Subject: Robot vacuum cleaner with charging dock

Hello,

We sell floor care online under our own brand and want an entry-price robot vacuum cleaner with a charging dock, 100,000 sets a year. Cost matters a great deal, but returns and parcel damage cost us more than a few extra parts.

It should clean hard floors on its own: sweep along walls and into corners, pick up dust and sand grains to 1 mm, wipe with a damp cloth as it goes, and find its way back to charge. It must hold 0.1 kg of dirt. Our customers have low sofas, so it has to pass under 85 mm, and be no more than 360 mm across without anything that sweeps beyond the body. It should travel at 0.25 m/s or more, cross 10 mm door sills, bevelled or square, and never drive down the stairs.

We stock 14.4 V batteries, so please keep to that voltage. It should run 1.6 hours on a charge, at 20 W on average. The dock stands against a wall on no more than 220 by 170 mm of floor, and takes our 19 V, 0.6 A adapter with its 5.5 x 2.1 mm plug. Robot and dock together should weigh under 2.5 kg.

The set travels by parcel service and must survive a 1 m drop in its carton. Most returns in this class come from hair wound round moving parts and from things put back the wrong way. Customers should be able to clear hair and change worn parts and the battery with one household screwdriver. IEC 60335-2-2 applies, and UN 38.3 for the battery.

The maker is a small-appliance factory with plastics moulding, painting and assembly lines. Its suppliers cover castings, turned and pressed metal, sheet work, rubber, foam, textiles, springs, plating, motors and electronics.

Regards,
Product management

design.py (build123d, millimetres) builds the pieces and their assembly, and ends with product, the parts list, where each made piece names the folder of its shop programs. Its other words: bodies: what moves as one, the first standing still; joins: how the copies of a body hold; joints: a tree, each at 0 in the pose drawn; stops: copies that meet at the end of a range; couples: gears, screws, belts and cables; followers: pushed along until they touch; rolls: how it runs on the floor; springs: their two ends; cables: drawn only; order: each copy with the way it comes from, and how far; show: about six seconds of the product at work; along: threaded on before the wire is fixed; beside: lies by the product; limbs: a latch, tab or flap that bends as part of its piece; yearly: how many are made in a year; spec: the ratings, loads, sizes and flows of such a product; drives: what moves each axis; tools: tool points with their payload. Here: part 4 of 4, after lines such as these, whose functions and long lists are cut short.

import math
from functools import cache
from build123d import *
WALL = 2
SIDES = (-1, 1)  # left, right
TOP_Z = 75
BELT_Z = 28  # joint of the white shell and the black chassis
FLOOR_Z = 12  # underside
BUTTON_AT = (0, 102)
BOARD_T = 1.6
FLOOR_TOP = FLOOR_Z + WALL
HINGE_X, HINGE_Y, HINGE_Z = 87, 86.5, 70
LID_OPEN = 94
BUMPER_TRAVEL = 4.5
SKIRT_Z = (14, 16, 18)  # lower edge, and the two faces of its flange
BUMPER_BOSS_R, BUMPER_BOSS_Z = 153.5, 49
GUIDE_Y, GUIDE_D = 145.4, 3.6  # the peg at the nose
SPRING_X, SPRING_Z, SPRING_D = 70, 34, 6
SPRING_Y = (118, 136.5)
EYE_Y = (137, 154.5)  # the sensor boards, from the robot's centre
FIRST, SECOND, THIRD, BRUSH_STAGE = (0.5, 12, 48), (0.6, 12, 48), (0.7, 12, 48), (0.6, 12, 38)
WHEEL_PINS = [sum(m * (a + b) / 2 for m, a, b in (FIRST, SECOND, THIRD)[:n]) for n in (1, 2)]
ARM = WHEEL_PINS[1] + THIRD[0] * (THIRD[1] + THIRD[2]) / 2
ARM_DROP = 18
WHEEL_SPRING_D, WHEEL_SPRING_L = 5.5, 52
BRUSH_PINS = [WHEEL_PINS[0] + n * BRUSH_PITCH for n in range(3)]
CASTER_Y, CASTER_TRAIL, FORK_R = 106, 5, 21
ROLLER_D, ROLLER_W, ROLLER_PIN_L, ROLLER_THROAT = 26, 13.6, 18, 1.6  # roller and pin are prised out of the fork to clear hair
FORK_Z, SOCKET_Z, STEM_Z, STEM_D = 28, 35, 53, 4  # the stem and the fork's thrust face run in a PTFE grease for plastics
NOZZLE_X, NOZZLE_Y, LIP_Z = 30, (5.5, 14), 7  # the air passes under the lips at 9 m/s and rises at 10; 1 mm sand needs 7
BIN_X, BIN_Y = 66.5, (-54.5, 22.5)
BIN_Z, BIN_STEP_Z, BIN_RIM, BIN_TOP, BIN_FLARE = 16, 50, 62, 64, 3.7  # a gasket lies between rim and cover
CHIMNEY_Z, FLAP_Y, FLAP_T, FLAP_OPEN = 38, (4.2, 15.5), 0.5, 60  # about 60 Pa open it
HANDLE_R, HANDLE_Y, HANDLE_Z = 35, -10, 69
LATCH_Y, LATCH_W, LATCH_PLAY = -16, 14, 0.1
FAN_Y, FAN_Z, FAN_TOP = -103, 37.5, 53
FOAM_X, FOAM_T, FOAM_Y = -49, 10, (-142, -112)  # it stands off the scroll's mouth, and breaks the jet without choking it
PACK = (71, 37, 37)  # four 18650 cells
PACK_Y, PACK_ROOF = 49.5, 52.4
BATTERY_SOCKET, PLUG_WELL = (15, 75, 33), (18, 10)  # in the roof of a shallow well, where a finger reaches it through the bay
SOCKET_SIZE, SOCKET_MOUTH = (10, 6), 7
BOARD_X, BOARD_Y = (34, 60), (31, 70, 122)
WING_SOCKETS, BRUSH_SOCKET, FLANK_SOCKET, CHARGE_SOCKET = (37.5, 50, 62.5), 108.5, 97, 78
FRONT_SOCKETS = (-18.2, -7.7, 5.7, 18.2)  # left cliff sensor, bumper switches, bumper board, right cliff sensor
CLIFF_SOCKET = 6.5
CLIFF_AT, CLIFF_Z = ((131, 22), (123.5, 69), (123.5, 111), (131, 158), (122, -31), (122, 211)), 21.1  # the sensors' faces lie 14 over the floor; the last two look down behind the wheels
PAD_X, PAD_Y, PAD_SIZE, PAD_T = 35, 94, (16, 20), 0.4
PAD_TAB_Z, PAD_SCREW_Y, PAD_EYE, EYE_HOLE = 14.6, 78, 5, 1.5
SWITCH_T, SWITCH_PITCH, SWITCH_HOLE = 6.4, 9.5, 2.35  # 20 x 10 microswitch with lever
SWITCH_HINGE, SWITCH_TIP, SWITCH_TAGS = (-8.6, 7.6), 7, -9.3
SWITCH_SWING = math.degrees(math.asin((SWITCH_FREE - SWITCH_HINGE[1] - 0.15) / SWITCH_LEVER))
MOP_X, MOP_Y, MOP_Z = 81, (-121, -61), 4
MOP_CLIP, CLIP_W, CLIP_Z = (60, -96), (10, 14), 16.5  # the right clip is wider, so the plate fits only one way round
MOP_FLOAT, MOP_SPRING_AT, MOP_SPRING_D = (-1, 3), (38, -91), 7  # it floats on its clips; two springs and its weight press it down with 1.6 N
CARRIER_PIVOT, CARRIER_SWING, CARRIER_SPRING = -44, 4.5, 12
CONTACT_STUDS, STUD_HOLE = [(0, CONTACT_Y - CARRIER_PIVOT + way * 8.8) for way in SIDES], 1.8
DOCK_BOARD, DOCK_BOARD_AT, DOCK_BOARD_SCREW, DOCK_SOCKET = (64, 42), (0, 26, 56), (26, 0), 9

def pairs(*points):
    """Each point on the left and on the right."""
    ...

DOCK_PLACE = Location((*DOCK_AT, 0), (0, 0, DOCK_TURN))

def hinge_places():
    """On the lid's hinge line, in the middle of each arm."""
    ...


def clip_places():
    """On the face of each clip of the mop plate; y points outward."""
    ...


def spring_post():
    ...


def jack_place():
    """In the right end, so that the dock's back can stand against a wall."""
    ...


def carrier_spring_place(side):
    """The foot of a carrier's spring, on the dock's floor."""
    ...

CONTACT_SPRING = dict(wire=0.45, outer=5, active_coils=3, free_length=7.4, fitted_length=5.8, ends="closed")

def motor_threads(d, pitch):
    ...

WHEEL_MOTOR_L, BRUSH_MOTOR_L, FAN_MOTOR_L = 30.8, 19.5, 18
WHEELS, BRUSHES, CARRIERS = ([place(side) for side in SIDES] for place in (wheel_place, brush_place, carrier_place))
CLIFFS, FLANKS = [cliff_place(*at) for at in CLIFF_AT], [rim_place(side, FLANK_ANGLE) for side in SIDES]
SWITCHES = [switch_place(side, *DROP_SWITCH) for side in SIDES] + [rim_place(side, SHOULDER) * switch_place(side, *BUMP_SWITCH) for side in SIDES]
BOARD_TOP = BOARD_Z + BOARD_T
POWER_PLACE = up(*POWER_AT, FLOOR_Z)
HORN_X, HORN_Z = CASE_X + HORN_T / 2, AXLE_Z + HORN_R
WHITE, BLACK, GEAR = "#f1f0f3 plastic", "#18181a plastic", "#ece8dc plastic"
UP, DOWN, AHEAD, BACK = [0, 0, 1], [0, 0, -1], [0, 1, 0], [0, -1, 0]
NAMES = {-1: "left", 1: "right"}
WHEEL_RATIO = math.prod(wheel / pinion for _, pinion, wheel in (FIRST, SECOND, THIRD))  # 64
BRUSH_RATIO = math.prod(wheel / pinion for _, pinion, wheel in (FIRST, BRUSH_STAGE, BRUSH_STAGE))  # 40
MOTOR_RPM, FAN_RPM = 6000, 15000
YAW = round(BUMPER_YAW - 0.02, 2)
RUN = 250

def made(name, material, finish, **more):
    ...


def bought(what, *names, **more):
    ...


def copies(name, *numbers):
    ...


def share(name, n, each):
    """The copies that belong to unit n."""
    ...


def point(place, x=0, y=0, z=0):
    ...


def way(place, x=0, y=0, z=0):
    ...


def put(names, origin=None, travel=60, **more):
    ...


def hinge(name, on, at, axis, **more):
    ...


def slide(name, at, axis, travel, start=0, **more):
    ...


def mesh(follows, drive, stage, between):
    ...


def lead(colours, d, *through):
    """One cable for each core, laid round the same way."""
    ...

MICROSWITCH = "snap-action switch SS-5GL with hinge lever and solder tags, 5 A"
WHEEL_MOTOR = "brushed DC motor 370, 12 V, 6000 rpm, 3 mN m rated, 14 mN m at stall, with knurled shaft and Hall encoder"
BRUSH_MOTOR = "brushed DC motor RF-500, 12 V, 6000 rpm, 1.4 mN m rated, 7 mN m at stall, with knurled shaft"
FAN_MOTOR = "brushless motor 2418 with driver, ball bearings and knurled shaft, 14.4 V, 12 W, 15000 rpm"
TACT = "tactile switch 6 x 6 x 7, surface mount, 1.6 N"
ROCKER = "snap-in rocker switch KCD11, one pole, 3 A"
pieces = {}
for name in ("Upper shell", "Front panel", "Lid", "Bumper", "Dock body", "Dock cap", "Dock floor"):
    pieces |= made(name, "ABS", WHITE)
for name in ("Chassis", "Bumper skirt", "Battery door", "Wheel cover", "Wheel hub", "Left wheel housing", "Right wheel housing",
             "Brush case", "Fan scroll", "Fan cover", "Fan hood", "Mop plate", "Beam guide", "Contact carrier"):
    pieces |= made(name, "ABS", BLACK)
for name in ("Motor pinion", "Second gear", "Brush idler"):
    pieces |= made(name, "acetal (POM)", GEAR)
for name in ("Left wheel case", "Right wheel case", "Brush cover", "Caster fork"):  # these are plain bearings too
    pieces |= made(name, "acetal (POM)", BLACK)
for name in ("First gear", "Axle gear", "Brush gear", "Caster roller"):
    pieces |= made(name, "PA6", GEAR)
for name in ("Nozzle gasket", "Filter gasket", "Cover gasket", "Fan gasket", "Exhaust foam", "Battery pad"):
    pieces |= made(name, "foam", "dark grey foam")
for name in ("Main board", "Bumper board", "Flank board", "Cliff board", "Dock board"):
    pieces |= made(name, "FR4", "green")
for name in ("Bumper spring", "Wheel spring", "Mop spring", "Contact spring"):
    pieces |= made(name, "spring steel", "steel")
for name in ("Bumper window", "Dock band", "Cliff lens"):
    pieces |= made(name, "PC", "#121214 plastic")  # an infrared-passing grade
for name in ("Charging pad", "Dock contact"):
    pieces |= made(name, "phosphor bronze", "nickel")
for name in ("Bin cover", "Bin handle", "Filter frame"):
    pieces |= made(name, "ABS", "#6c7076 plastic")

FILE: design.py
for entry in (
    made("Button", "PC", "#a3a7ac plastic"), made("Button ring", "ABS", "chrome"), made("Bumper strip", "rubber EPDM", "#d6d6d4 rubber"),
    made("Tyre", "rubber NR", "dark grey rubber"), made("Scraper", "rubber EPDM", "black rubber"), made("Bin flap", "rubber NR", "black rubber"),
    made("Brush hub", "PP", BLACK), made("Brush arm", "TPE", "black rubber"), made("Caster stem", "cold-heading steel C10C", "zinc steel"),
    made("Bin", "PC", "clear"), made("Impeller", "PA6-GF30", GEAR), made("Filter mesh", "fabric", "white fabric"),
    made("Mop cloth", "felt", "#2f78b8 felt"),  # microfibre with a pile
    bought("TAPPING 2.6x8", "Panel screw", "Shell screw", "Wheel screw", "Housing screw", "Brush drive screw", "Door screw", "Board screw", "Fan screw", "Cap screw", "Dock screw"),
    bought("TAPPING 2.6x10", "Hood screw", "Dock board screw"), bought("TAPPING 2.2x5", "Pad screw", "Ramp screw"), bought("TAPPING 2.2x11", "Switch screw"),
    bought("TAPPING 2.2x6.5", "Skirt screw", "Bumper board screw", "Wheel case screw", "Brush case screw", "Brush screw", "Cliff screw"),
    bought("ISO7045 M3x5", "Wheel motor screw"), bought("ISO7045 M2.5x5", "Brush motor screw", "Fan motor screw"),
    bought("ISO2338 2x14", "Wheel gear pin"), bought("ISO2338 2x18", "Brush gear pin"),
    bought("ISO2338 2x18", "Roller pin"),
    bought("centre-grooved pin ISO 8742, 2 x 12", "Handle pin", material="steel", finish="zinc steel", grams=0.3),
    bought("snap-in panel socket, 3 ways, 2.5 mm pitch, 3 A, keyed, with its lead to the main board", "Battery socket", material="pa66", finish="white plastic", grams=1),
    bought("DIN6799 3.2", "Stem clip"), bought("MAGNET 4x2", "Lid magnet"), bought("MAGNET 8x2", "Bin magnet"), bought("FOOT 10x1", "Dock foot"),
    bought("rubber grommet for an 8 mm hole, 8 x 5, 1.5 mm panel", "Fan grommet", material="rubber", finish="black rubber", grams=0.5),
    bought("large or penny washer ISO7093 M3, 9 x 0.8, zinc steel", "Fan washer", material="mild steel", finish="zinc steel", grams=0.35),
    bought("JACK 5.5x2.1", "Power jack"), bought("ISO4035 M8x1", "Jack nut"),
    bought("sintered bronze bush 8 x 12 x 8", "Axle bush", material="sintered bronze", finish="bronze", grams=3.3),
    bought(WHEEL_MOTOR, "Wheel motor", material="steel", finish="zinc steel", grams=53, threads=motor_threads(3, 0.5)),
    bought(WHEEL_MOTOR, "Wheel rotor", material="steel", finish="steel", grams=3),
    bought(BRUSH_MOTOR, "Brush motor", material="steel", finish="zinc steel", grams=44, threads=motor_threads(2.5, 0.45)),
    bought(BRUSH_MOTOR, "Brush rotor", material="steel", finish="steel", grams=0.7),
    bought(FAN_MOTOR, "Fan motor", material="steel", finish="zinc steel", grams=35, threads=motor_threads(2.5, 0.45)),
    bought(FAN_MOTOR, "Fan rotor", material="steel", finish="steel", grams=0.7),
    bought(MICROSWITCH, "Microswitch", material="pbt", finish="black plastic", grams=1.6),
    bought(MICROSWITCH, "Microswitch lever", material="stainless steel 301", finish="stainless steel", grams=0.15),
    bought(TACT, "Start switch", material="pa6", finish="black plastic", grams=0.25), bought(TACT, "Start switch plunger", material="pom", finish="grey plastic", grams=0.06),
    bought(ROCKER, "Power switch", material="pa66", finish="black plastic", grams=1.4), bought(ROCKER, "Power rocker", material="pa66", finish="black plastic", grams=0.5),
    bought("lithium-ion battery pack, 4 x 18650, 14.4 V 2600 mAh, with protection board and thermistor", "Battery", material="pvc", finish="#2a6fd0 plastic", grams=190),
    bought("pleated filter element, class E11, 104 x 42 x 10, with a foam rim", "Filter element", material="paper", finish="white", grams=6),
    bought("bundle of 0.2 mm nylon bristles, 59 long", "Bristle tuft", material="nylon", finish="#141414 plastic", grams=0.4),
    bought("hook-and-loop tape 16 mm, self-adhesive hooks and sew-on loops", "Mop tape", material="fabric", finish="black fabric", grams=1.2),
):
    pieces |= entry

bodies = {
    "chassis": ["Chassis-1"],
    "lid": ["Lid-1", *copies("Lid magnet", 1, 2)],
    "button": ["Button-1", "Start switch plunger-1"],  # the button only rests on the plunger
    "power rocker": ["Power rocker-1"],
    "bumper": ["Bumper-1", "Bumper window-1", "Bumper strip-1", "Bumper skirt-1", "Bumper board-1", *copies("Flank board", 1, 2), *share("Skirt screw", 1, 4),
               *share("Bumper board screw", 1, 6)],
    "bin": ["Bin-1", "Bin flap-1", "Filter frame-1", "Filter mesh-1", "Filter element-1", "Filter gasket-1", "Bin cover-1", "Cover gasket-1", *copies("Bin magnet", 1, 2)],
    "bin handle": ["Bin handle-1", *copies("Handle pin", 1, 2)],
    "mop": ["Mop plate-1", "Mop cloth-1", *copies("Mop tape", 1, 2), *copies("Mop spring", 1, 2)],
    "fan": ["Impeller-1", "Fan rotor-1"],
    "caster": ["Caster fork-1", "Caster stem-1", "Stem clip-1", "Roller pin-1"],
    "caster roller": ["Caster roller-1"],
    "dock": ["Dock body-1", "Dock band-1", "Dock cap-1", "Dock floor-1", "Dock board-1", "Beam guide-1", "Power jack-1", "Jack nut-1", *share("Dock screw", 1, 4),
             *share("Ramp screw", 1, 4), *share("Dock foot", 1, 4), *copies("Dock board screw", 1, 2), *copies("Cap screw", 1, 2), *copies("Contact spring", 1, 2)],
}
joints = [
    hinge("lid", "chassis", point(hinge_places()[0], HINGE_X), [-1, 0, 0], range=[0, LID_OPEN], holds_by="hand"),  # magnets keep it shut, and it stands open past centre
    slide("button", [*BUTTON_AT, TOP_Z], DOWN, 0.25, holds_by=["Start switch plunger-1", "Start switch-1"]),
    hinge("power rocker", "chassis", point(POWER_PLACE, z=0.75), way(POWER_PLACE, y=1), range=[0, 22], holds_by=["Power rocker-1", "Power switch-1"]),
    {"name": "bumper", "type": "turn-slide", "on": "chassis", "moves": "bumper", "at": [0, GUIDE_Y, SKIRT_Z[1]], "axis": BACK, "about": UP,
     "range": {"slide": [0, BUMPER_TRAVEL], "turn": [-YAW, YAW]}, "after": {"bumper.slide": BUMPER_TRAVEL / 2}},
    slide("mop", [0, MOP_CLIP[1], FLOOR_Z], UP, MOP_FLOAT[1], start=MOP_FLOAT[0], lifted=True),
    slide("bin", [0, LATCH_Y, BIN_TOP], UP, 62, comes_out=True, holds_by="hand", after={"lid": LID_OPEN}),  # magnets keep it down
    hinge("bin handle", "bin", [0, HANDLE_Y, HANDLE_Z], [-1, 0, 0], range=[0, 175], holds_by="hand", after={"lid": LID_OPEN}),
    hinge("fan", "chassis", [0, FAN_Y, FAN_Z], DOWN),
    hinge("caster", "chassis", [0, CASTER_Y, SOCKET_Z], UP),
    hinge("caster roller", "caster", [0, CASTER_Y - CASTER_TRAIL, ROLLER_D / 2], [-1, 0, 0]),
    slide("dock", point(DOCK_PLACE), BACK, RUN, loose=True),
]

joins = [
    ["Bumper window-1", "Bumper-1", "glue"], ["Bumper strip-1", "Bumper-1", "glue"], ["Impeller-1", "Fan rotor-1", "press"],
    ["Caster stem-1", "Caster fork-1", "press"], ["Roller pin-1", "Caster fork-1", "snap"], ["Stem clip-1", "Caster stem-1", "snap"],
    ["Bin flap-1", "Bin-1", "glue"], ["Filter mesh-1", "Filter frame-1", "glue"], ["Filter gasket-1", "Filter frame-1", "glue"], ["Bin cover-1", "Bin-1", "snap"],
    ["Cover gasket-1", "Bin cover-1", "glue"], ["Battery socket-1", "Chassis-1", "snap"],
    ["Nozzle gasket-1", "Chassis-1", "glue"], ["Scraper-1", "Chassis-1", "glue"], ["Fan gasket-1", "Fan hood-1", "glue"], ["Exhaust foam-1", "Chassis-1", "glue"],
    ["Start switch-1", "Main board-1", "solder"], ["Power switch-1", "Chassis-1", "snap"],
    *[[lens, "Chassis-1", "glue"] for lens in share("Cliff lens", 1, 6)], *[[pad, "Dock floor-1", "glue"] for pad in share("Dock foot", 1, 4)],
]
stops = [
    {"joint": "lid", "at": 0, "between": ["Lid-1", "Upper shell-1"]}, {"joint": "lid", "at": LID_OPEN, "between": ["Lid-1", "Front panel-1"]},
    *[{"joint": "bumper.slide", "at": at, "between": ["Bumper skirt-1", "Chassis-1"]} for at in (0, BUMPER_TRAVEL)],
    *[{"joint": "mop", "at": MOP_FLOAT[0], "between": [f"{name} mop clip", "Chassis-1"]} for name in NAMES.values()],
    {"joint": "mop", "at": MOP_FLOAT[1], "between": ["Mop plate-1", "Chassis-1"]},
    {"joint": "bin", "at": 0, "between": ["Bin-1", "Chassis-1"]},
]
drives = [{"joint": "fan", "by": ["Fan motor-1", "Fan rotor-1"], "rated": 0.006, "peak": 0.012, "speed": FAN_RPM * 6}]
couples, followers, springs, units, fitting, finishing = [], [], [], [], [], []

# Supply rails, with what hangs on them:
#   VM, 14.4 V (16.8 V full), 1.4 A running and 3 A at most: battery -> its socket in the bay -> lead to J1 -> 3.15 A fuse -> J2 -> rocker switch -> main board.
#     Wheel motors, 0.25 A each and 1.1 A at stall: one DRV8870 each, limited to 0.7 A; leads to J4 and J5, which also carry the encoders and the rear cliff sensors.
#     Brush motors, 0.1 A each and 0.5 A at stall: one MOSFET each with a flyback diode and a 0.2 A resettable fuse; leads to J6 and J7.
#     Fan, 0.8 A: its own driver; lead to J8 with PWM and tacho.
#   3.3 V, 0.15 A, from a step-down converter that VM or the dock feeds, so that a flat pack still charges: controller, encoders, lamp, buzzer and sensors.
#     Side cliff sensors and wheel-drop switches: J9 and J10. Front cliff sensors: J11 and J12. Q5 pulses their emitters, so that daylight is measured and subtracted.
#     Bumper switches: J13. Bumper board: J14. Flank boards: J15 and J16. The leads of these boards lie in loops, and are plugged in while the bumper stands 50 off.
#   Charge, 19 V and 0.6 A: jack -> dock board with its resettable fuse -> dock contacts -> charging pads -> J3 -> step-down charger -> battery.
#     The mains adapter is not drawn
#   There are no brakes. The rocker switch cuts every drive; a dropped wheel or a cliff stops them through the controller.
PLUG_Z = BOARD_TOP + 2.4
PACK_LEAD = (PACK_Y + PACK[1] / 2 - 0.9, FLOOR_TOP + 1.85)  # it lies along the pack's round edge, and is long enough to plug in with the pack out
POWER, SIGNALS = ("red", "black"), ("yellow", "blue", "white")
cables = [
    *lead((*POWER, "yellow"), 1.4, ("chassis", [2 - PACK[0] / 2, PACK_LEAD[0], PACK_LEAD[1]], [1, 0, 0]), ("chassis", [4, *PACK_LEAD], [1, 0, 0]),
          ("chassis", [13, 72, 18], [0.5, 0.7, 0.6]), ("chassis", point(Location(BATTERY_SOCKET), z=-SOCKET_MOUTH), UP)),
    *lead((*POWER, "yellow"), 1.4, ("chassis", point(Location(BATTERY_SOCKET), z=9), UP), ("chassis", [25, 75, 50], [1, 0, 0]), ("chassis", [36, 74.5, 52], [1, 0, 0.6]),
          ("chassis", [39, 75, 58], UP), ("chassis", [BOARD_X[0], CHARGE_SOCKET, PLUG_Z + 0.6], [-1, 0.3, 0])),
    *lead((*POWER, "yellow", "blue"), 1, ("chassis", [0, FAN_Y + 14, FAN_Z - FAN_MOTOR_L + 2], AHEAD), ("chassis", [-30, -68.5, 24], [-1, 0, 0]), ("chassis", [-82, -52, 40], [0, 1, 0.3]),
          ("chassis", [-82.5, 22, 55], [0, 1, 0.2]), ("chassis", [-BOARD_X[1], WING_SOCKETS[0], PLUG_Z], [1, 0, 0])),
    *lead(("red", "red"), 1.4, ("chassis", point(POWER_PLACE, 2.5, 0, -16.5), UP), ("chassis", [82, -52, 46], [0, 1, 0.1]), ("chassis", [82.5, 22, 55], [0, 1, 0.2]),
          ("chassis", [BOARD_X[1], WING_SOCKETS[0], PLUG_Z], [-1, 0, 0])),
    *lead((*POWER, *SIGNALS, "green"), 0.8, ("bumper", [0, EYE_Y[0], BUMPER_BOSS_Z + 2.4], BACK), ("chassis", [-13, 112, 47], [-0.3, -1, 0]), ("chassis", [0, 95, 45], [1, 0, 0]),
          ("chassis", [14, 112, 45], AHEAD), ("chassis", [11, 129, 54], [-0.2, 0.3, 1]), ("chassis", [FRONT_SOCKETS[2], BOARD_Y[2], PLUG_Z], BACK)),
    *lead(["red"], 1.3, ("chassis", [PAD_EYE - PAD_X, PAD_SCREW_Y, PAD_TAB_Z + PAD_T], UP), ("chassis", [-31, 76, 42], UP), ("chassis", [-39, 74, 55], [-0.3, 0, 1]), ("chassis", [-BOARD_X[0], CHARGE_SOCKET - 1, PLUG_Z], [1, 0, 0])),
    *lead(["black"], 1.3, ("chassis", [PAD_X - PAD_EYE, PAD_SCREW_Y, PAD_TAB_Z + PAD_T], UP), ("chassis", [28, 83, 38], [-0.4, 0.3, 1]), ("chassis", [0, 85, 47], [-1, 0, 0]),
          ("chassis", [-28, 79, 48], [-1, -0.3, 0.1]), ("chassis", [-37.5, 76, 55], [-0.1, 0, 1]), ("chassis", [-BOARD_X[0], CHARGE_SOCKET + 1, PLUG_Z], [1, 0, 0])),
    *lead(POWER, 1.3, ("dock", point(DOCK_PLACE * jack_place(), z=-13), way(DOCK_PLACE, x=-1)), ("dock", point(DOCK_PLACE, 10, 40, 32), way(DOCK_PLACE, -1, 0.4, 0.4)),
          ("dock", point(DOCK_PLACE, 0, 51, 47), way(DOCK_PLACE, 0, 0.6, 1)), ("dock", point(DOCK_PLACE, 0, 54.5, 55), UP), ("dock", point(DOCK_PLACE, 0, 47, 60), way(DOCK_PLACE, y=-1))),
]

for n, side in enumerate(SIDES, 1):
    name, unit, drive, out, inward = NAMES[side], WHEELS[n - 1], BRUSHES[n - 1], [side, 0, 0], [-side, 0, 0]
    arm, wheel, brush, contact_lever = f"{name} arm", f"{name} wheel", f"{name} brush", f"{name} dock contact"
    case, housing, pivot = f"{name.title()} wheel case-1", f"{name.title()} wheel housing-1", DOCK_PLACE * CARRIERS[n - 1]
    wheel_pins, brush_pins, arms, tufts = share("Wheel gear pin", n, 2), share("Brush gear pin", n, 3), share("Brush arm", n, 3), share("Bristle tuft", n, 3)
    bodies |= {
        arm: [case, f"Wheel cover-{n}", f"Axle bush-{n}", f"Wheel motor-{n}", *wheel_pins, *share("Wheel motor screw", n, 2), *share("Wheel case screw", n, 3)],
        wheel: [f"Axle gear-{n}", f"Wheel hub-{n}", f"Tyre-{n}", f"Wheel screw-{n}"],
        f"{wheel} second gear": [f"Second gear-{n}"], f"{wheel} first gear": [f"First gear-{n}"], f"{wheel} rotor": [f"Wheel rotor-{n}", f"Motor pinion-{n}"],
        brush: [f"Brush gear-{n}", f"Brush hub-{n}", f"Brush screw-{n}", *arms, *tufts],
        f"{brush} idler": [f"Brush idler-{n}"], f"{brush} first gear": [f"First gear-{n + 2}"], f"{brush} rotor": [f"Brush rotor-{n}", f"Motor pinion-{n + 2}"],
        f"{name} drop switch": [f"Microswitch lever-{n}"], f"{name} bumper switch": [f"Microswitch lever-{n + 2}"],
        contact_lever: [f"Contact carrier-{n}", f"Dock contact-{n}"],
    }
    joints += [
        hinge(arm, "chassis", point(unit), [1, 0, 0], range=[0, ARM_DROP], lifted=True),
        *[hinge(wheel + part, arm, point(unit, x), [-1, 0, 0]) for part, x in (("", ARM), (" second gear", WHEEL_PINS[1]), (" first gear", WHEEL_PINS[0]), (" rotor", 0))],
        *[hinge(brush + part, "chassis", point(drive, x), [0, 0, side]) for part, x in zip((" rotor", " first gear", " idler", ""), (0, *BRUSH_PINS))],
        *[hinge(f"{name} {what} switch", "chassis", point(place, *SWITCH_HINGE, SWITCH_T / 2), way(place, z=-1), range=[0, round(SWITCH_SWING, 1)])
          for what, place in (("drop", SWITCHES[n - 1]), ("bumper", SWITCHES[n + 1]))],
        hinge(contact_lever, "dock", point(pivot), way(pivot, x=1), range=[0, CARRIER_SWING]),
    ]
    stops += [{"joint": arm, "at": angle, "between": [case, housing]} for angle in (0, ARM_DROP)]
    stops += [{"joint": contact_lever, "at": 0, "between": [f"Contact carrier-{n}", "Dock body-1"]},
              {"joint": contact_lever, "at": CARRIER_SWING, "between": [f"Contact carrier-{n}", "Dock floor-1"]}]
    couples += [
        mesh(f"{wheel} second gear", wheel, THIRD, [f"Second gear-{n}", f"Axle gear-{n}"]),
        mesh(f"{wheel} first gear", f"{wheel} second gear", SECOND, [f"First gear-{n}", f"Second gear-{n}"]),
        mesh(f"{wheel} rotor", f"{wheel} first gear", FIRST, [f"Motor pinion-{n}", f"First gear-{n}"]),
        mesh(f"{brush} idler", brush, BRUSH_STAGE, [f"Brush idler-{n}", f"Brush gear-{n}"]),
        mesh(f"{brush} first gear", f"{brush} idler", BRUSH_STAGE, [f"First gear-{n + 2}", f"Brush idler-{n}"]),
        mesh(f"{brush} rotor", f"{brush} first gear", FIRST, [f"Motor pinion-{n + 2}", f"First gear-{n + 2}"]),
    ]
    drives += [  # three spur stages pass on 78% of the motor's torque
        {"joint": wheel, "by": [f"Wheel motor-{n}", f"Wheel rotor-{n}"], "rated": 0.15, "peak": 0.44, "speed": round(MOTOR_RPM * 6 / WHEEL_RATIO)},
        {"joint": brush, "by": [f"Brush motor-{n}", f"Brush rotor-{n}"], "rated": 0.04, "peak": 0.2, "speed": round(MOTOR_RPM * 6 / BRUSH_RATIO)},
    ]
    followers += [{"joint": f"{name} drop switch", "between": [f"Microswitch lever-{n}", case], "toward": -1},
                  {"joint": f"{name} bumper switch", "between": [f"Microswitch lever-{n + 2}", "Bumper-1"], "toward": -1}]
    spring_foot, mop_spring_at = DOCK_PLACE * carrier_spring_place(side), pairs(MOP_SPRING_AT)[n - 1]
    springs += [
        {"copy": f"Wheel spring-{n}", "from": ["chassis", [side * HORN_X, spring_post(), HORN_Z]], "to": [arm, [side * HORN_X, spring_post() + WHEEL_SPRING_L, HORN_Z]]},
        {"copy": f"Bumper spring-{n}", "from": ["chassis", [side * SPRING_X, SPRING_Y[0], SPRING_Z]], "to": ["bumper", [side * SPRING_X, SPRING_Y[1], SPRING_Z]]},
        {"copy": f"Mop spring-{n}", "from": ["mop", [*mop_spring_at, MOP_Z + WALL]], "to": ["chassis", [*mop_spring_at, FLOOR_Z]]},
        {"copy": f"Contact spring-{n}", "from": ["dock", point(spring_foot)], "to": [contact_lever, point(spring_foot, z=CONTACT_SPRING["fitted_length"])]},
    ]
    joins += [
        [f"Motor pinion-{n}", f"Wheel rotor-{n}", "press"], [f"Motor pinion-{n + 2}", f"Brush rotor-{n}", "press"], [f"Axle bush-{n}", f"Wheel cover-{n}", "press"],
        [f"Tyre-{n}", f"Wheel hub-{n}", "press"],  # stretched over the rim and its keys
        [f"Bin magnet-{n}", "Bin-1", "glue"], [f"Bin magnet-{n + 2}", "Chassis-1", "glue"], [f"Fan grommet-{n}", "Fan scroll-1", "snap"],
        *[[pin, case, "press"] for pin in wheel_pins], *[[pin, f"Brush case-{n}", "press"] for pin in brush_pins],  # a push fit; blind holes keep the pins in
        *[[f"Brush hub-{n}", root, "overmould"] for root in arms], *[[sleeve, bristles, "overmould"] for sleeve, bristles in zip(arms, tufts)],
        [f"Lid magnet-{n}", "Lid-1", "glue"], [f"Lid magnet-{n + 2}", "Upper shell-1", "glue"], [f"Handle pin-{n}", "Bin handle-1", "press"],
        [f"Battery pad-{n}", "Chassis-1", "glue"], [f"Mop tape-{n}", "Mop plate-1", "glue"], [f"Mop tape-{n}", "Mop cloth-1", "sew"],
        [f"Mop spring-{n}", "Mop plate-1", "press"], [f"Contact carrier-{n}", f"Dock contact-{n}", "stake"],
    ]
    units += [
        {"group": wheel, "steps": [put(f"Wheel hub-{n}"), put(f"Tyre-{n}", inward, 20)]},
        {"group": f"{wheel} cover", "steps": [put(f"Wheel cover-{n}"), put(f"Axle bush-{n}", out, 12)]},
        {"group": f"{wheel} unit", "steps": [
            put(case), put([f"Wheel motor-{n}", f"Wheel rotor-{n}"], inward, 20), put(share("Wheel motor screw", n, 2), out, 20), put(f"Motor pinion-{n}", out, 20),
            put(wheel_pins, out, 20), put([f"First gear-{n}", f"Axle gear-{n}"], out, 20), put(f"Second gear-{n}", out, 30), put(f"@{wheel} cover", out, 20),
            put(share("Wheel case screw", n, 3), out, 20), put(f"@{wheel}", out, 20), put(f"Wheel screw-{n}", out, 15)]},
        {"group": f"{brush} drive", "steps": [
            put(f"Brush case-{n}"), put([f"Brush motor-{n}", f"Brush rotor-{n}"], UP, 15), put(share("Brush motor screw", n, 2), DOWN, 25), put(f"Motor pinion-{n + 2}", DOWN, 25),
            put(brush_pins, DOWN, 25), put(f"First gear-{n + 2}", DOWN, 25), put(f"Brush idler-{n}", DOWN, 25), put(f"Brush gear-{n}", DOWN, 25),
            put(f"Brush cover-{n}", DOWN, 25), put(share("Brush case screw", n, 3), DOWN, 20)]},
        *[{"group": sleeve.lower(), "steps": [put(bristles), put(sleeve, UP, 10)]} for sleeve, bristles in zip(arms, tufts)],  # each arm is moulded round its tuft
        {"group": brush, "steps": [*[put(f"@{sleeve.lower()}", UP, 10) for sleeve in arms], put(f"Brush hub-{n}", UP, 10)]},  # and the hub round the arms
        {"group": contact_lever, "steps": [put(f"Dock contact-{n}"), put(f"Contact carrier-{n}", way(pivot, z=1), 15)]},
    ]
    fitting += [
        put(f"@{brush} drive", UP), put(share("Brush drive screw", n, 3), UP), put(f"@{wheel} unit", UP, 75), put(housing, UP), put(copies("Housing screw", n, n + 2), UP),
        put([f"Microswitch-{n}", f"Microswitch lever-{n}"], UP, 20), put([f"Microswitch-{n + 2}", f"Microswitch lever-{n + 2}"], UP, 40),
        put(copies("Switch screw", n, n + 2), UP, 40), put(f"Wheel spring-{n}", UP, 20),
    ]
    finishing += [put(f"@{brush}", DOWN, 15), put(f"Brush screw-{n}", DOWN, 15)]
    side_cliff, front_cliff, rear_cliff = (CLIFFS[3], CLIFFS[2], CLIFFS[5]) if side < 0 else (CLIFFS[0], CLIFFS[1], CLIFFS[4])
    wing, cliff_top, pin_x = side * BOARD_X[1], CLIFF_Z + BOARD_T + 6, 2 * side - DOCK_SOCKET  # both dock contacts share one plug
    cables += [
        *lead((*POWER, *SIGNALS), 1, (arm, point(unit, -9, 0, -WHEEL_MOTOR_L - 5.1), inward), (arm, [side * 50.5, 53, 39], UP), ("chassis", [side * 60, 52, 47.5], [side, 0, 0.1]),
              ("chassis", [side * 69.5, 50, 55], UP), ("chassis", [wing, WING_SOCKETS[1], PLUG_Z], inward)),
        *lead(("white", "black"), 0.9, ("chassis", point(SWITCHES[n - 1], 8, SWITCH_TAGS, SWITCH_T / 2), BACK), ("chassis", [side * 94, 10, 64], inward), ("chassis", [side * 84, 30, 64], AHEAD),
              ("chassis", [side * 76, 55, 64], [-side, 1, 0]), ("chassis", [wing, WING_SOCKETS[2] - 2, PLUG_Z], inward)),
        *lead((*POWER, "blue"), 0.9, ("chassis", point(side_cliff, 0, CLIFF_SOCKET, cliff_top), UP), ("chassis", [side * 110, 56, 60], inward), ("chassis", [side * 76, 58.5, 60], inward),
              ("chassis", [wing, WING_SOCKETS[2] + 1, PLUG_Z], inward)),
        *lead((*POWER, "blue"), 0.9, ("chassis", point(rear_cliff, 0, CLIFF_SOCKET, cliff_top), UP), ("chassis", [side * 86.5, -52, 46], [0, 1, 0.1]), ("chassis", [side * 86.5, 22, 55], [0, 1, 0.2]),
              ("chassis", [wing, WING_SOCKETS[1] - 5, PLUG_Z], inward)),
        *lead((*POWER, "blue"), 0.9, ("chassis", point(front_cliff, 0, CLIFF_SOCKET, cliff_top), UP), ("chassis", [side * 32, 131, 57], [-side, 0, 0.4]),
              ("chassis", [side * FRONT_SOCKETS[3], BOARD_Y[2], PLUG_Z], BACK)),
        *lead(("white", "black"), 0.9, ("chassis", point(SWITCHES[n + 1], 8, SWITCH_TAGS, SWITCH_T / 2), way(SWITCHES[n + 1], 1, -1)), ("chassis", [side * 76, 101, 44], [-side, 1, 0]),
              ("chassis", [side * 52, 119, 46], [-side, 0.4, 0]), ("chassis", [side * 22, 128, 44], [-side, 0, 0]), ("chassis", [FRONT_SOCKETS[1] + side * 2, 128.5, 55], UP),
              ("chassis", [FRONT_SOCKETS[1] + side * 2, BOARD_Y[2], PLUG_Z], BACK)),
        *lead((*POWER, *SIGNALS), 0.8, ("bumper", point(FLANKS[n - 1], 0, EYE_Y[0], BUMPER_BOSS_Z + 2.4), way(FLANKS[n - 1], y=-1)), ("chassis", [side * 112, 62, 57], [-side * 0.3, -0.6, 1]),
              ("chassis", [side * 117, 48, 64], BACK), ("chassis", [side * 108, 40, 64], inward), ("chassis", [side * 100, 52, 64], AHEAD), ("chassis", [side * 101, 68, 54], [0, 0.5, -1]),
              ("chassis", [side * 88, 74, 44.5], inward), ("chassis", [side * 73, 88, 52], [-side * 0.2, 0.5, 1]), ("chassis", [side * 58, FLANK_SOCKET - 2, 63], inward),
              ("chassis", [side * BOARD_X[0], FLANK_SOCKET, PLUG_Z], inward)),
        *lead(POWER, 1, ("chassis", point(drive, -10, 0, -BRUSH_MOTOR_L - 2.5), [0, 1, 0.5]), ("chassis", [side * 43, 99, 66], AHEAD), ("chassis", [side * BOARD_X[0], BRUSH_SOCKET, PLUG_Z], inward)),
        *lead([POWER[n - 1]], 1.3, (contact_lever, point(pivot, -side * 5.4, CONTACT_STUDS[1][1], 0.7), way(pivot, y=1)),
              ("dock", point(DOCK_PLACE, side * 29.5, -30, 6), way(DOCK_PLACE, y=1)), ("dock", point(DOCK_PLACE, side * 6 - DOCK_SOCKET, 30, 18), way(DOCK_PLACE, 0, 1, 1)),
              ("dock", point(DOCK_PLACE, pin_x, 51, 47), way(DOCK_PLACE, 0, 0.3, 1)), ("dock", point(DOCK_PLACE, pin_x, 53, 55), UP),
              ("dock", point(DOCK_PLACE, pin_x, 47, 60), way(DOCK_PLACE, y=-1))),
    ]

order = [
    *units,
    {"group": "roller", "steps": [put("Caster roller-1"), put("Roller pin-1", [1, 0, 0], 20)]},
    {"group": "caster", "steps": [put("Caster fork-1"), put("Caster stem-1", DOWN, 60), put("@roller", DOWN, 30)]},
    {"group": "fan", "steps": [
        put("Fan scroll-1"), put(copies("Fan grommet", 1, 2), UP, 20), put(["Fan motor-1", "Fan rotor-1"], DOWN, 20), put(share("Fan motor screw", 1, 2), UP, 25), put("Impeller-1", UP, 20), put("Fan cover-1", UP, 10),
        put("Fan hood-1", UP, 10), put(share("Hood screw", 1, 3), UP, 25), put("Fan gasket-1", AHEAD, 10)]},
    {"group": "lid", "steps": [put("Lid-1"), put(copies("Lid magnet", 1, 2), DOWN, 10)]},
    {"group": "top", "steps": [
        put("Upper shell-1"), put(copies("Lid magnet", 3, 4), DOWN, 50), put("@lid", UP, 30), put("Button-1", UP, 20), put("Button ring-1", UP, 10), put("Front panel-1", UP, 20),
        put(share("Panel screw", 1, 6), DOWN, 50)]},
    {"group": "bumper", "steps": [
        put("Bumper-1"), put("Bumper window-1", AHEAD, 170), put("Bumper strip-1", AHEAD, 170), put(["Bumper board-1", *copies("Flank board", 1, 2)], DOWN, 30),
        put(share("Bumper board screw", 1, 6), DOWN, 30)]},
    {"group": "main board", "steps": [put("Main board-1"), put(["Start switch-1", "Start switch plunger-1"], UP, 10)]},
    {"group": "filter", "steps": [put("Filter frame-1"), put("Filter mesh-1", UP, 15), put("Filter element-1", UP, 15), put("Filter gasket-1", DOWN, 15)]},
    {"group": "bin cover", "steps": [put("Bin cover-1"), put("Cover gasket-1", DOWN, 25), put("Bin handle-1", UP, 10), put("Handle pin-1", [-1, 0, 0], 50), put("Handle pin-2", [1, 0, 0], 50)]},
    {"group": "bin", "steps": [put("Bin-1"), put(copies("Bin magnet", 1, 2), DOWN, 10), put("Bin flap-1", UP, 30), put("@filter", UP, 30), put("@bin cover", UP, 25)]},
    {"group": "mop", "steps": [put("Mop plate-1"), put(copies("Mop tape", 1, 2), DOWN, 10), put("Mop cloth-1", DOWN, 10), put(copies("Mop spring", 1, 2), UP, 10)]},
    put("Chassis-1"), put(share("Cliff lens", 1, 6), UP), put(share("Cliff board", 1, 6), UP), put(share("Cliff screw", 1, 6), UP),
    put(copies("Charging pad", 1, 2), DOWN, 15), put(copies("Pad screw", 1, 2), DOWN, 20), put("Battery socket-1", DOWN, 40), put(["Power switch-1", "Power rocker-1"], DOWN, 25),
    put("@caster", DOWN, 55), put("Stem clip-1", path=[[-8, 0, 0], [0, 0, 40]]), put("Scraper-1", DOWN, 10), put("Nozzle gasket-1", UP), put(copies("Battery pad", 1, 2), DOWN),
    *fitting,
    put(copies("Bin magnet", 3, 4), UP), put("@fan", UP), put(copies("Fan washer", 1, 2), UP), put(copies("Fan screw", 1, 2), UP), put("Exhaust foam-1", UP), put(copies("Bumper spring", 1, 2), UP),
    put("@main board", UP, 20), put(share("Board screw", 1, 4), UP, 20), put("@bin", UP, 70), put("@top", UP), put(share("Shell screw", 1, 6), DOWN),
    put("@bumper", AHEAD, 170), put("Bumper skirt-1", DOWN, 45), put(share("Skirt screw", 1, 4), DOWN),
    put("Battery-1", DOWN, 50), put("Battery door-1", DOWN, 15), put(copies("Door screw", 1, 2), DOWN, 20),
    *finishing, put("@mop", DOWN, 15),
    {"group": "dock floor", "steps": [put("Dock floor-1"), put(copies("Contact spring", 1, 2), UP, 15), put("@left dock contact", UP, 15), put("@right dock contact", UP, 15)]},
    put("Dock body-1", UP, 10), put("Power jack-1", way(DOCK_PLACE * jack_place(), z=1), 20),
    put("Jack nut-1", path=[[v * 12 for v in way(DOCK_PLACE * jack_place(), z=-1)], [0, 0, -40]]),
    put("Dock board-1", UP, 30), put("Beam guide-1", UP, 30), put(copies("Dock board screw", 1, 2), UP, 30), put("@dock floor", DOWN, 35), put(share("Dock screw", 1, 4), DOWN, 40),
    put(share("Ramp screw", 1, 4), DOWN, 15), put("Dock band-1", UP, 40), put("Dock cap-1", UP, 20), put(copies("Cap screw", 1, 2), DOWN, 90), put(share("Dock foot", 1, 4), DOWN, 10),
]

SWEEP = {"left brush": 1440, "right brush": 1440, "fan": 7200}

product = {
    "name": "Robot vacuum cleaner with charging dock",
    "yearly": 100000,
    "pieces": pieces, "bodies": bodies, "joins": joins, "joints": joints, "stops": stops, "couples": couples, "followers": followers,
    "springs": springs, "drives": drives, "cables": cables, "order": order,
    "rolls": {"along": AHEAD, "wheels": [["left wheel", "Tyre-1"], ["right wheel", "Tyre-2"], ["caster roller", "Caster roller-1"]]},
    "limbs": [
        {"name": "flap", "of": "Bin flap-1", "box": [[-BIN_X, 0, CHIMNEY_Z - 1], [BIN_X, FLAP_Y[1], CHIMNEY_Z + 1]], "at": [0, FLAP_Y[1], CHIMNEY_Z + FLAP_T],
         "axis": [-1, 0, 0], "range": [0, FLAP_OPEN]},  # glued along its front edge; the air lifts the rest
        *[{"name": f"{NAMES[side]} mop clip", "of": "Mop plate-1", "at": point(place, 0, -0.8, MOP_Z + WALL), "axis": way(place, x=1), "range": [0, 4],
           "box": [[side * MOP_CLIP[0] - 2, MOP_CLIP[1] - max(CLIP_W) / 2 - 2, MOP_Z + WALL + 0.1], [side * MOP_CLIP[0] + 2, MOP_CLIP[1] + max(CLIP_W) / 2 + 2, BELT_Z]]} for side, place in zip(SIDES, clip_places())],
    ],
    "beside": ["Dock body-1"],
    "tools": [{"on": "Bin-1", "at": [0, LATCH_Y, BIN_Z + 12], "payload_kg": 0.1}],
    "show": [
        {"move": {"button": 0.25}, "seconds": 0.2},
        {"move": {"button": 0, "roll": RUN, "dock": RUN, "flap": FLAP_OPEN, **SWEEP}, "seconds": 2, "steady": True},
        {"move": {"bumper.slide": BUMPER_TRAVEL / 2, "bumper.turn": -YAW}, "seconds": 0.2},
        {"move": {"bumper.slide": BUMPER_TRAVEL, "bumper.turn": 0}, "seconds": 0.2},
        {"move": {"bumper.slide": 0, "roll": 0, "dock": 0, **{name: 2 * angle for name, angle in SWEEP.items()}}, "seconds": 1.6, "steady": True},
        {"move": {"lid": LID_OPEN, "flap": 0}, "seconds": 0.9},
        {"move": {"bin handle": 90}, "seconds": 0.4},
        {"move": {"bin": 62}, "seconds": 0.9},
    ],
    "spec": {
        "grams": 2100,
        "volts": 14.4, "watts": 20, "run_hours": 1.6,
        "flows": [{"of": "air", "bar": 0.012, "in": [0, sum(NOZZLE_Y) / 2, FLOOR_TOP], "out": [FOAM_X - FOAM_T - 8, sum(FOAM_Y) / 2, FAN_Z + 8], "open": {"flap": FLAP_OPEN}, "bore": 5}],
    },
}
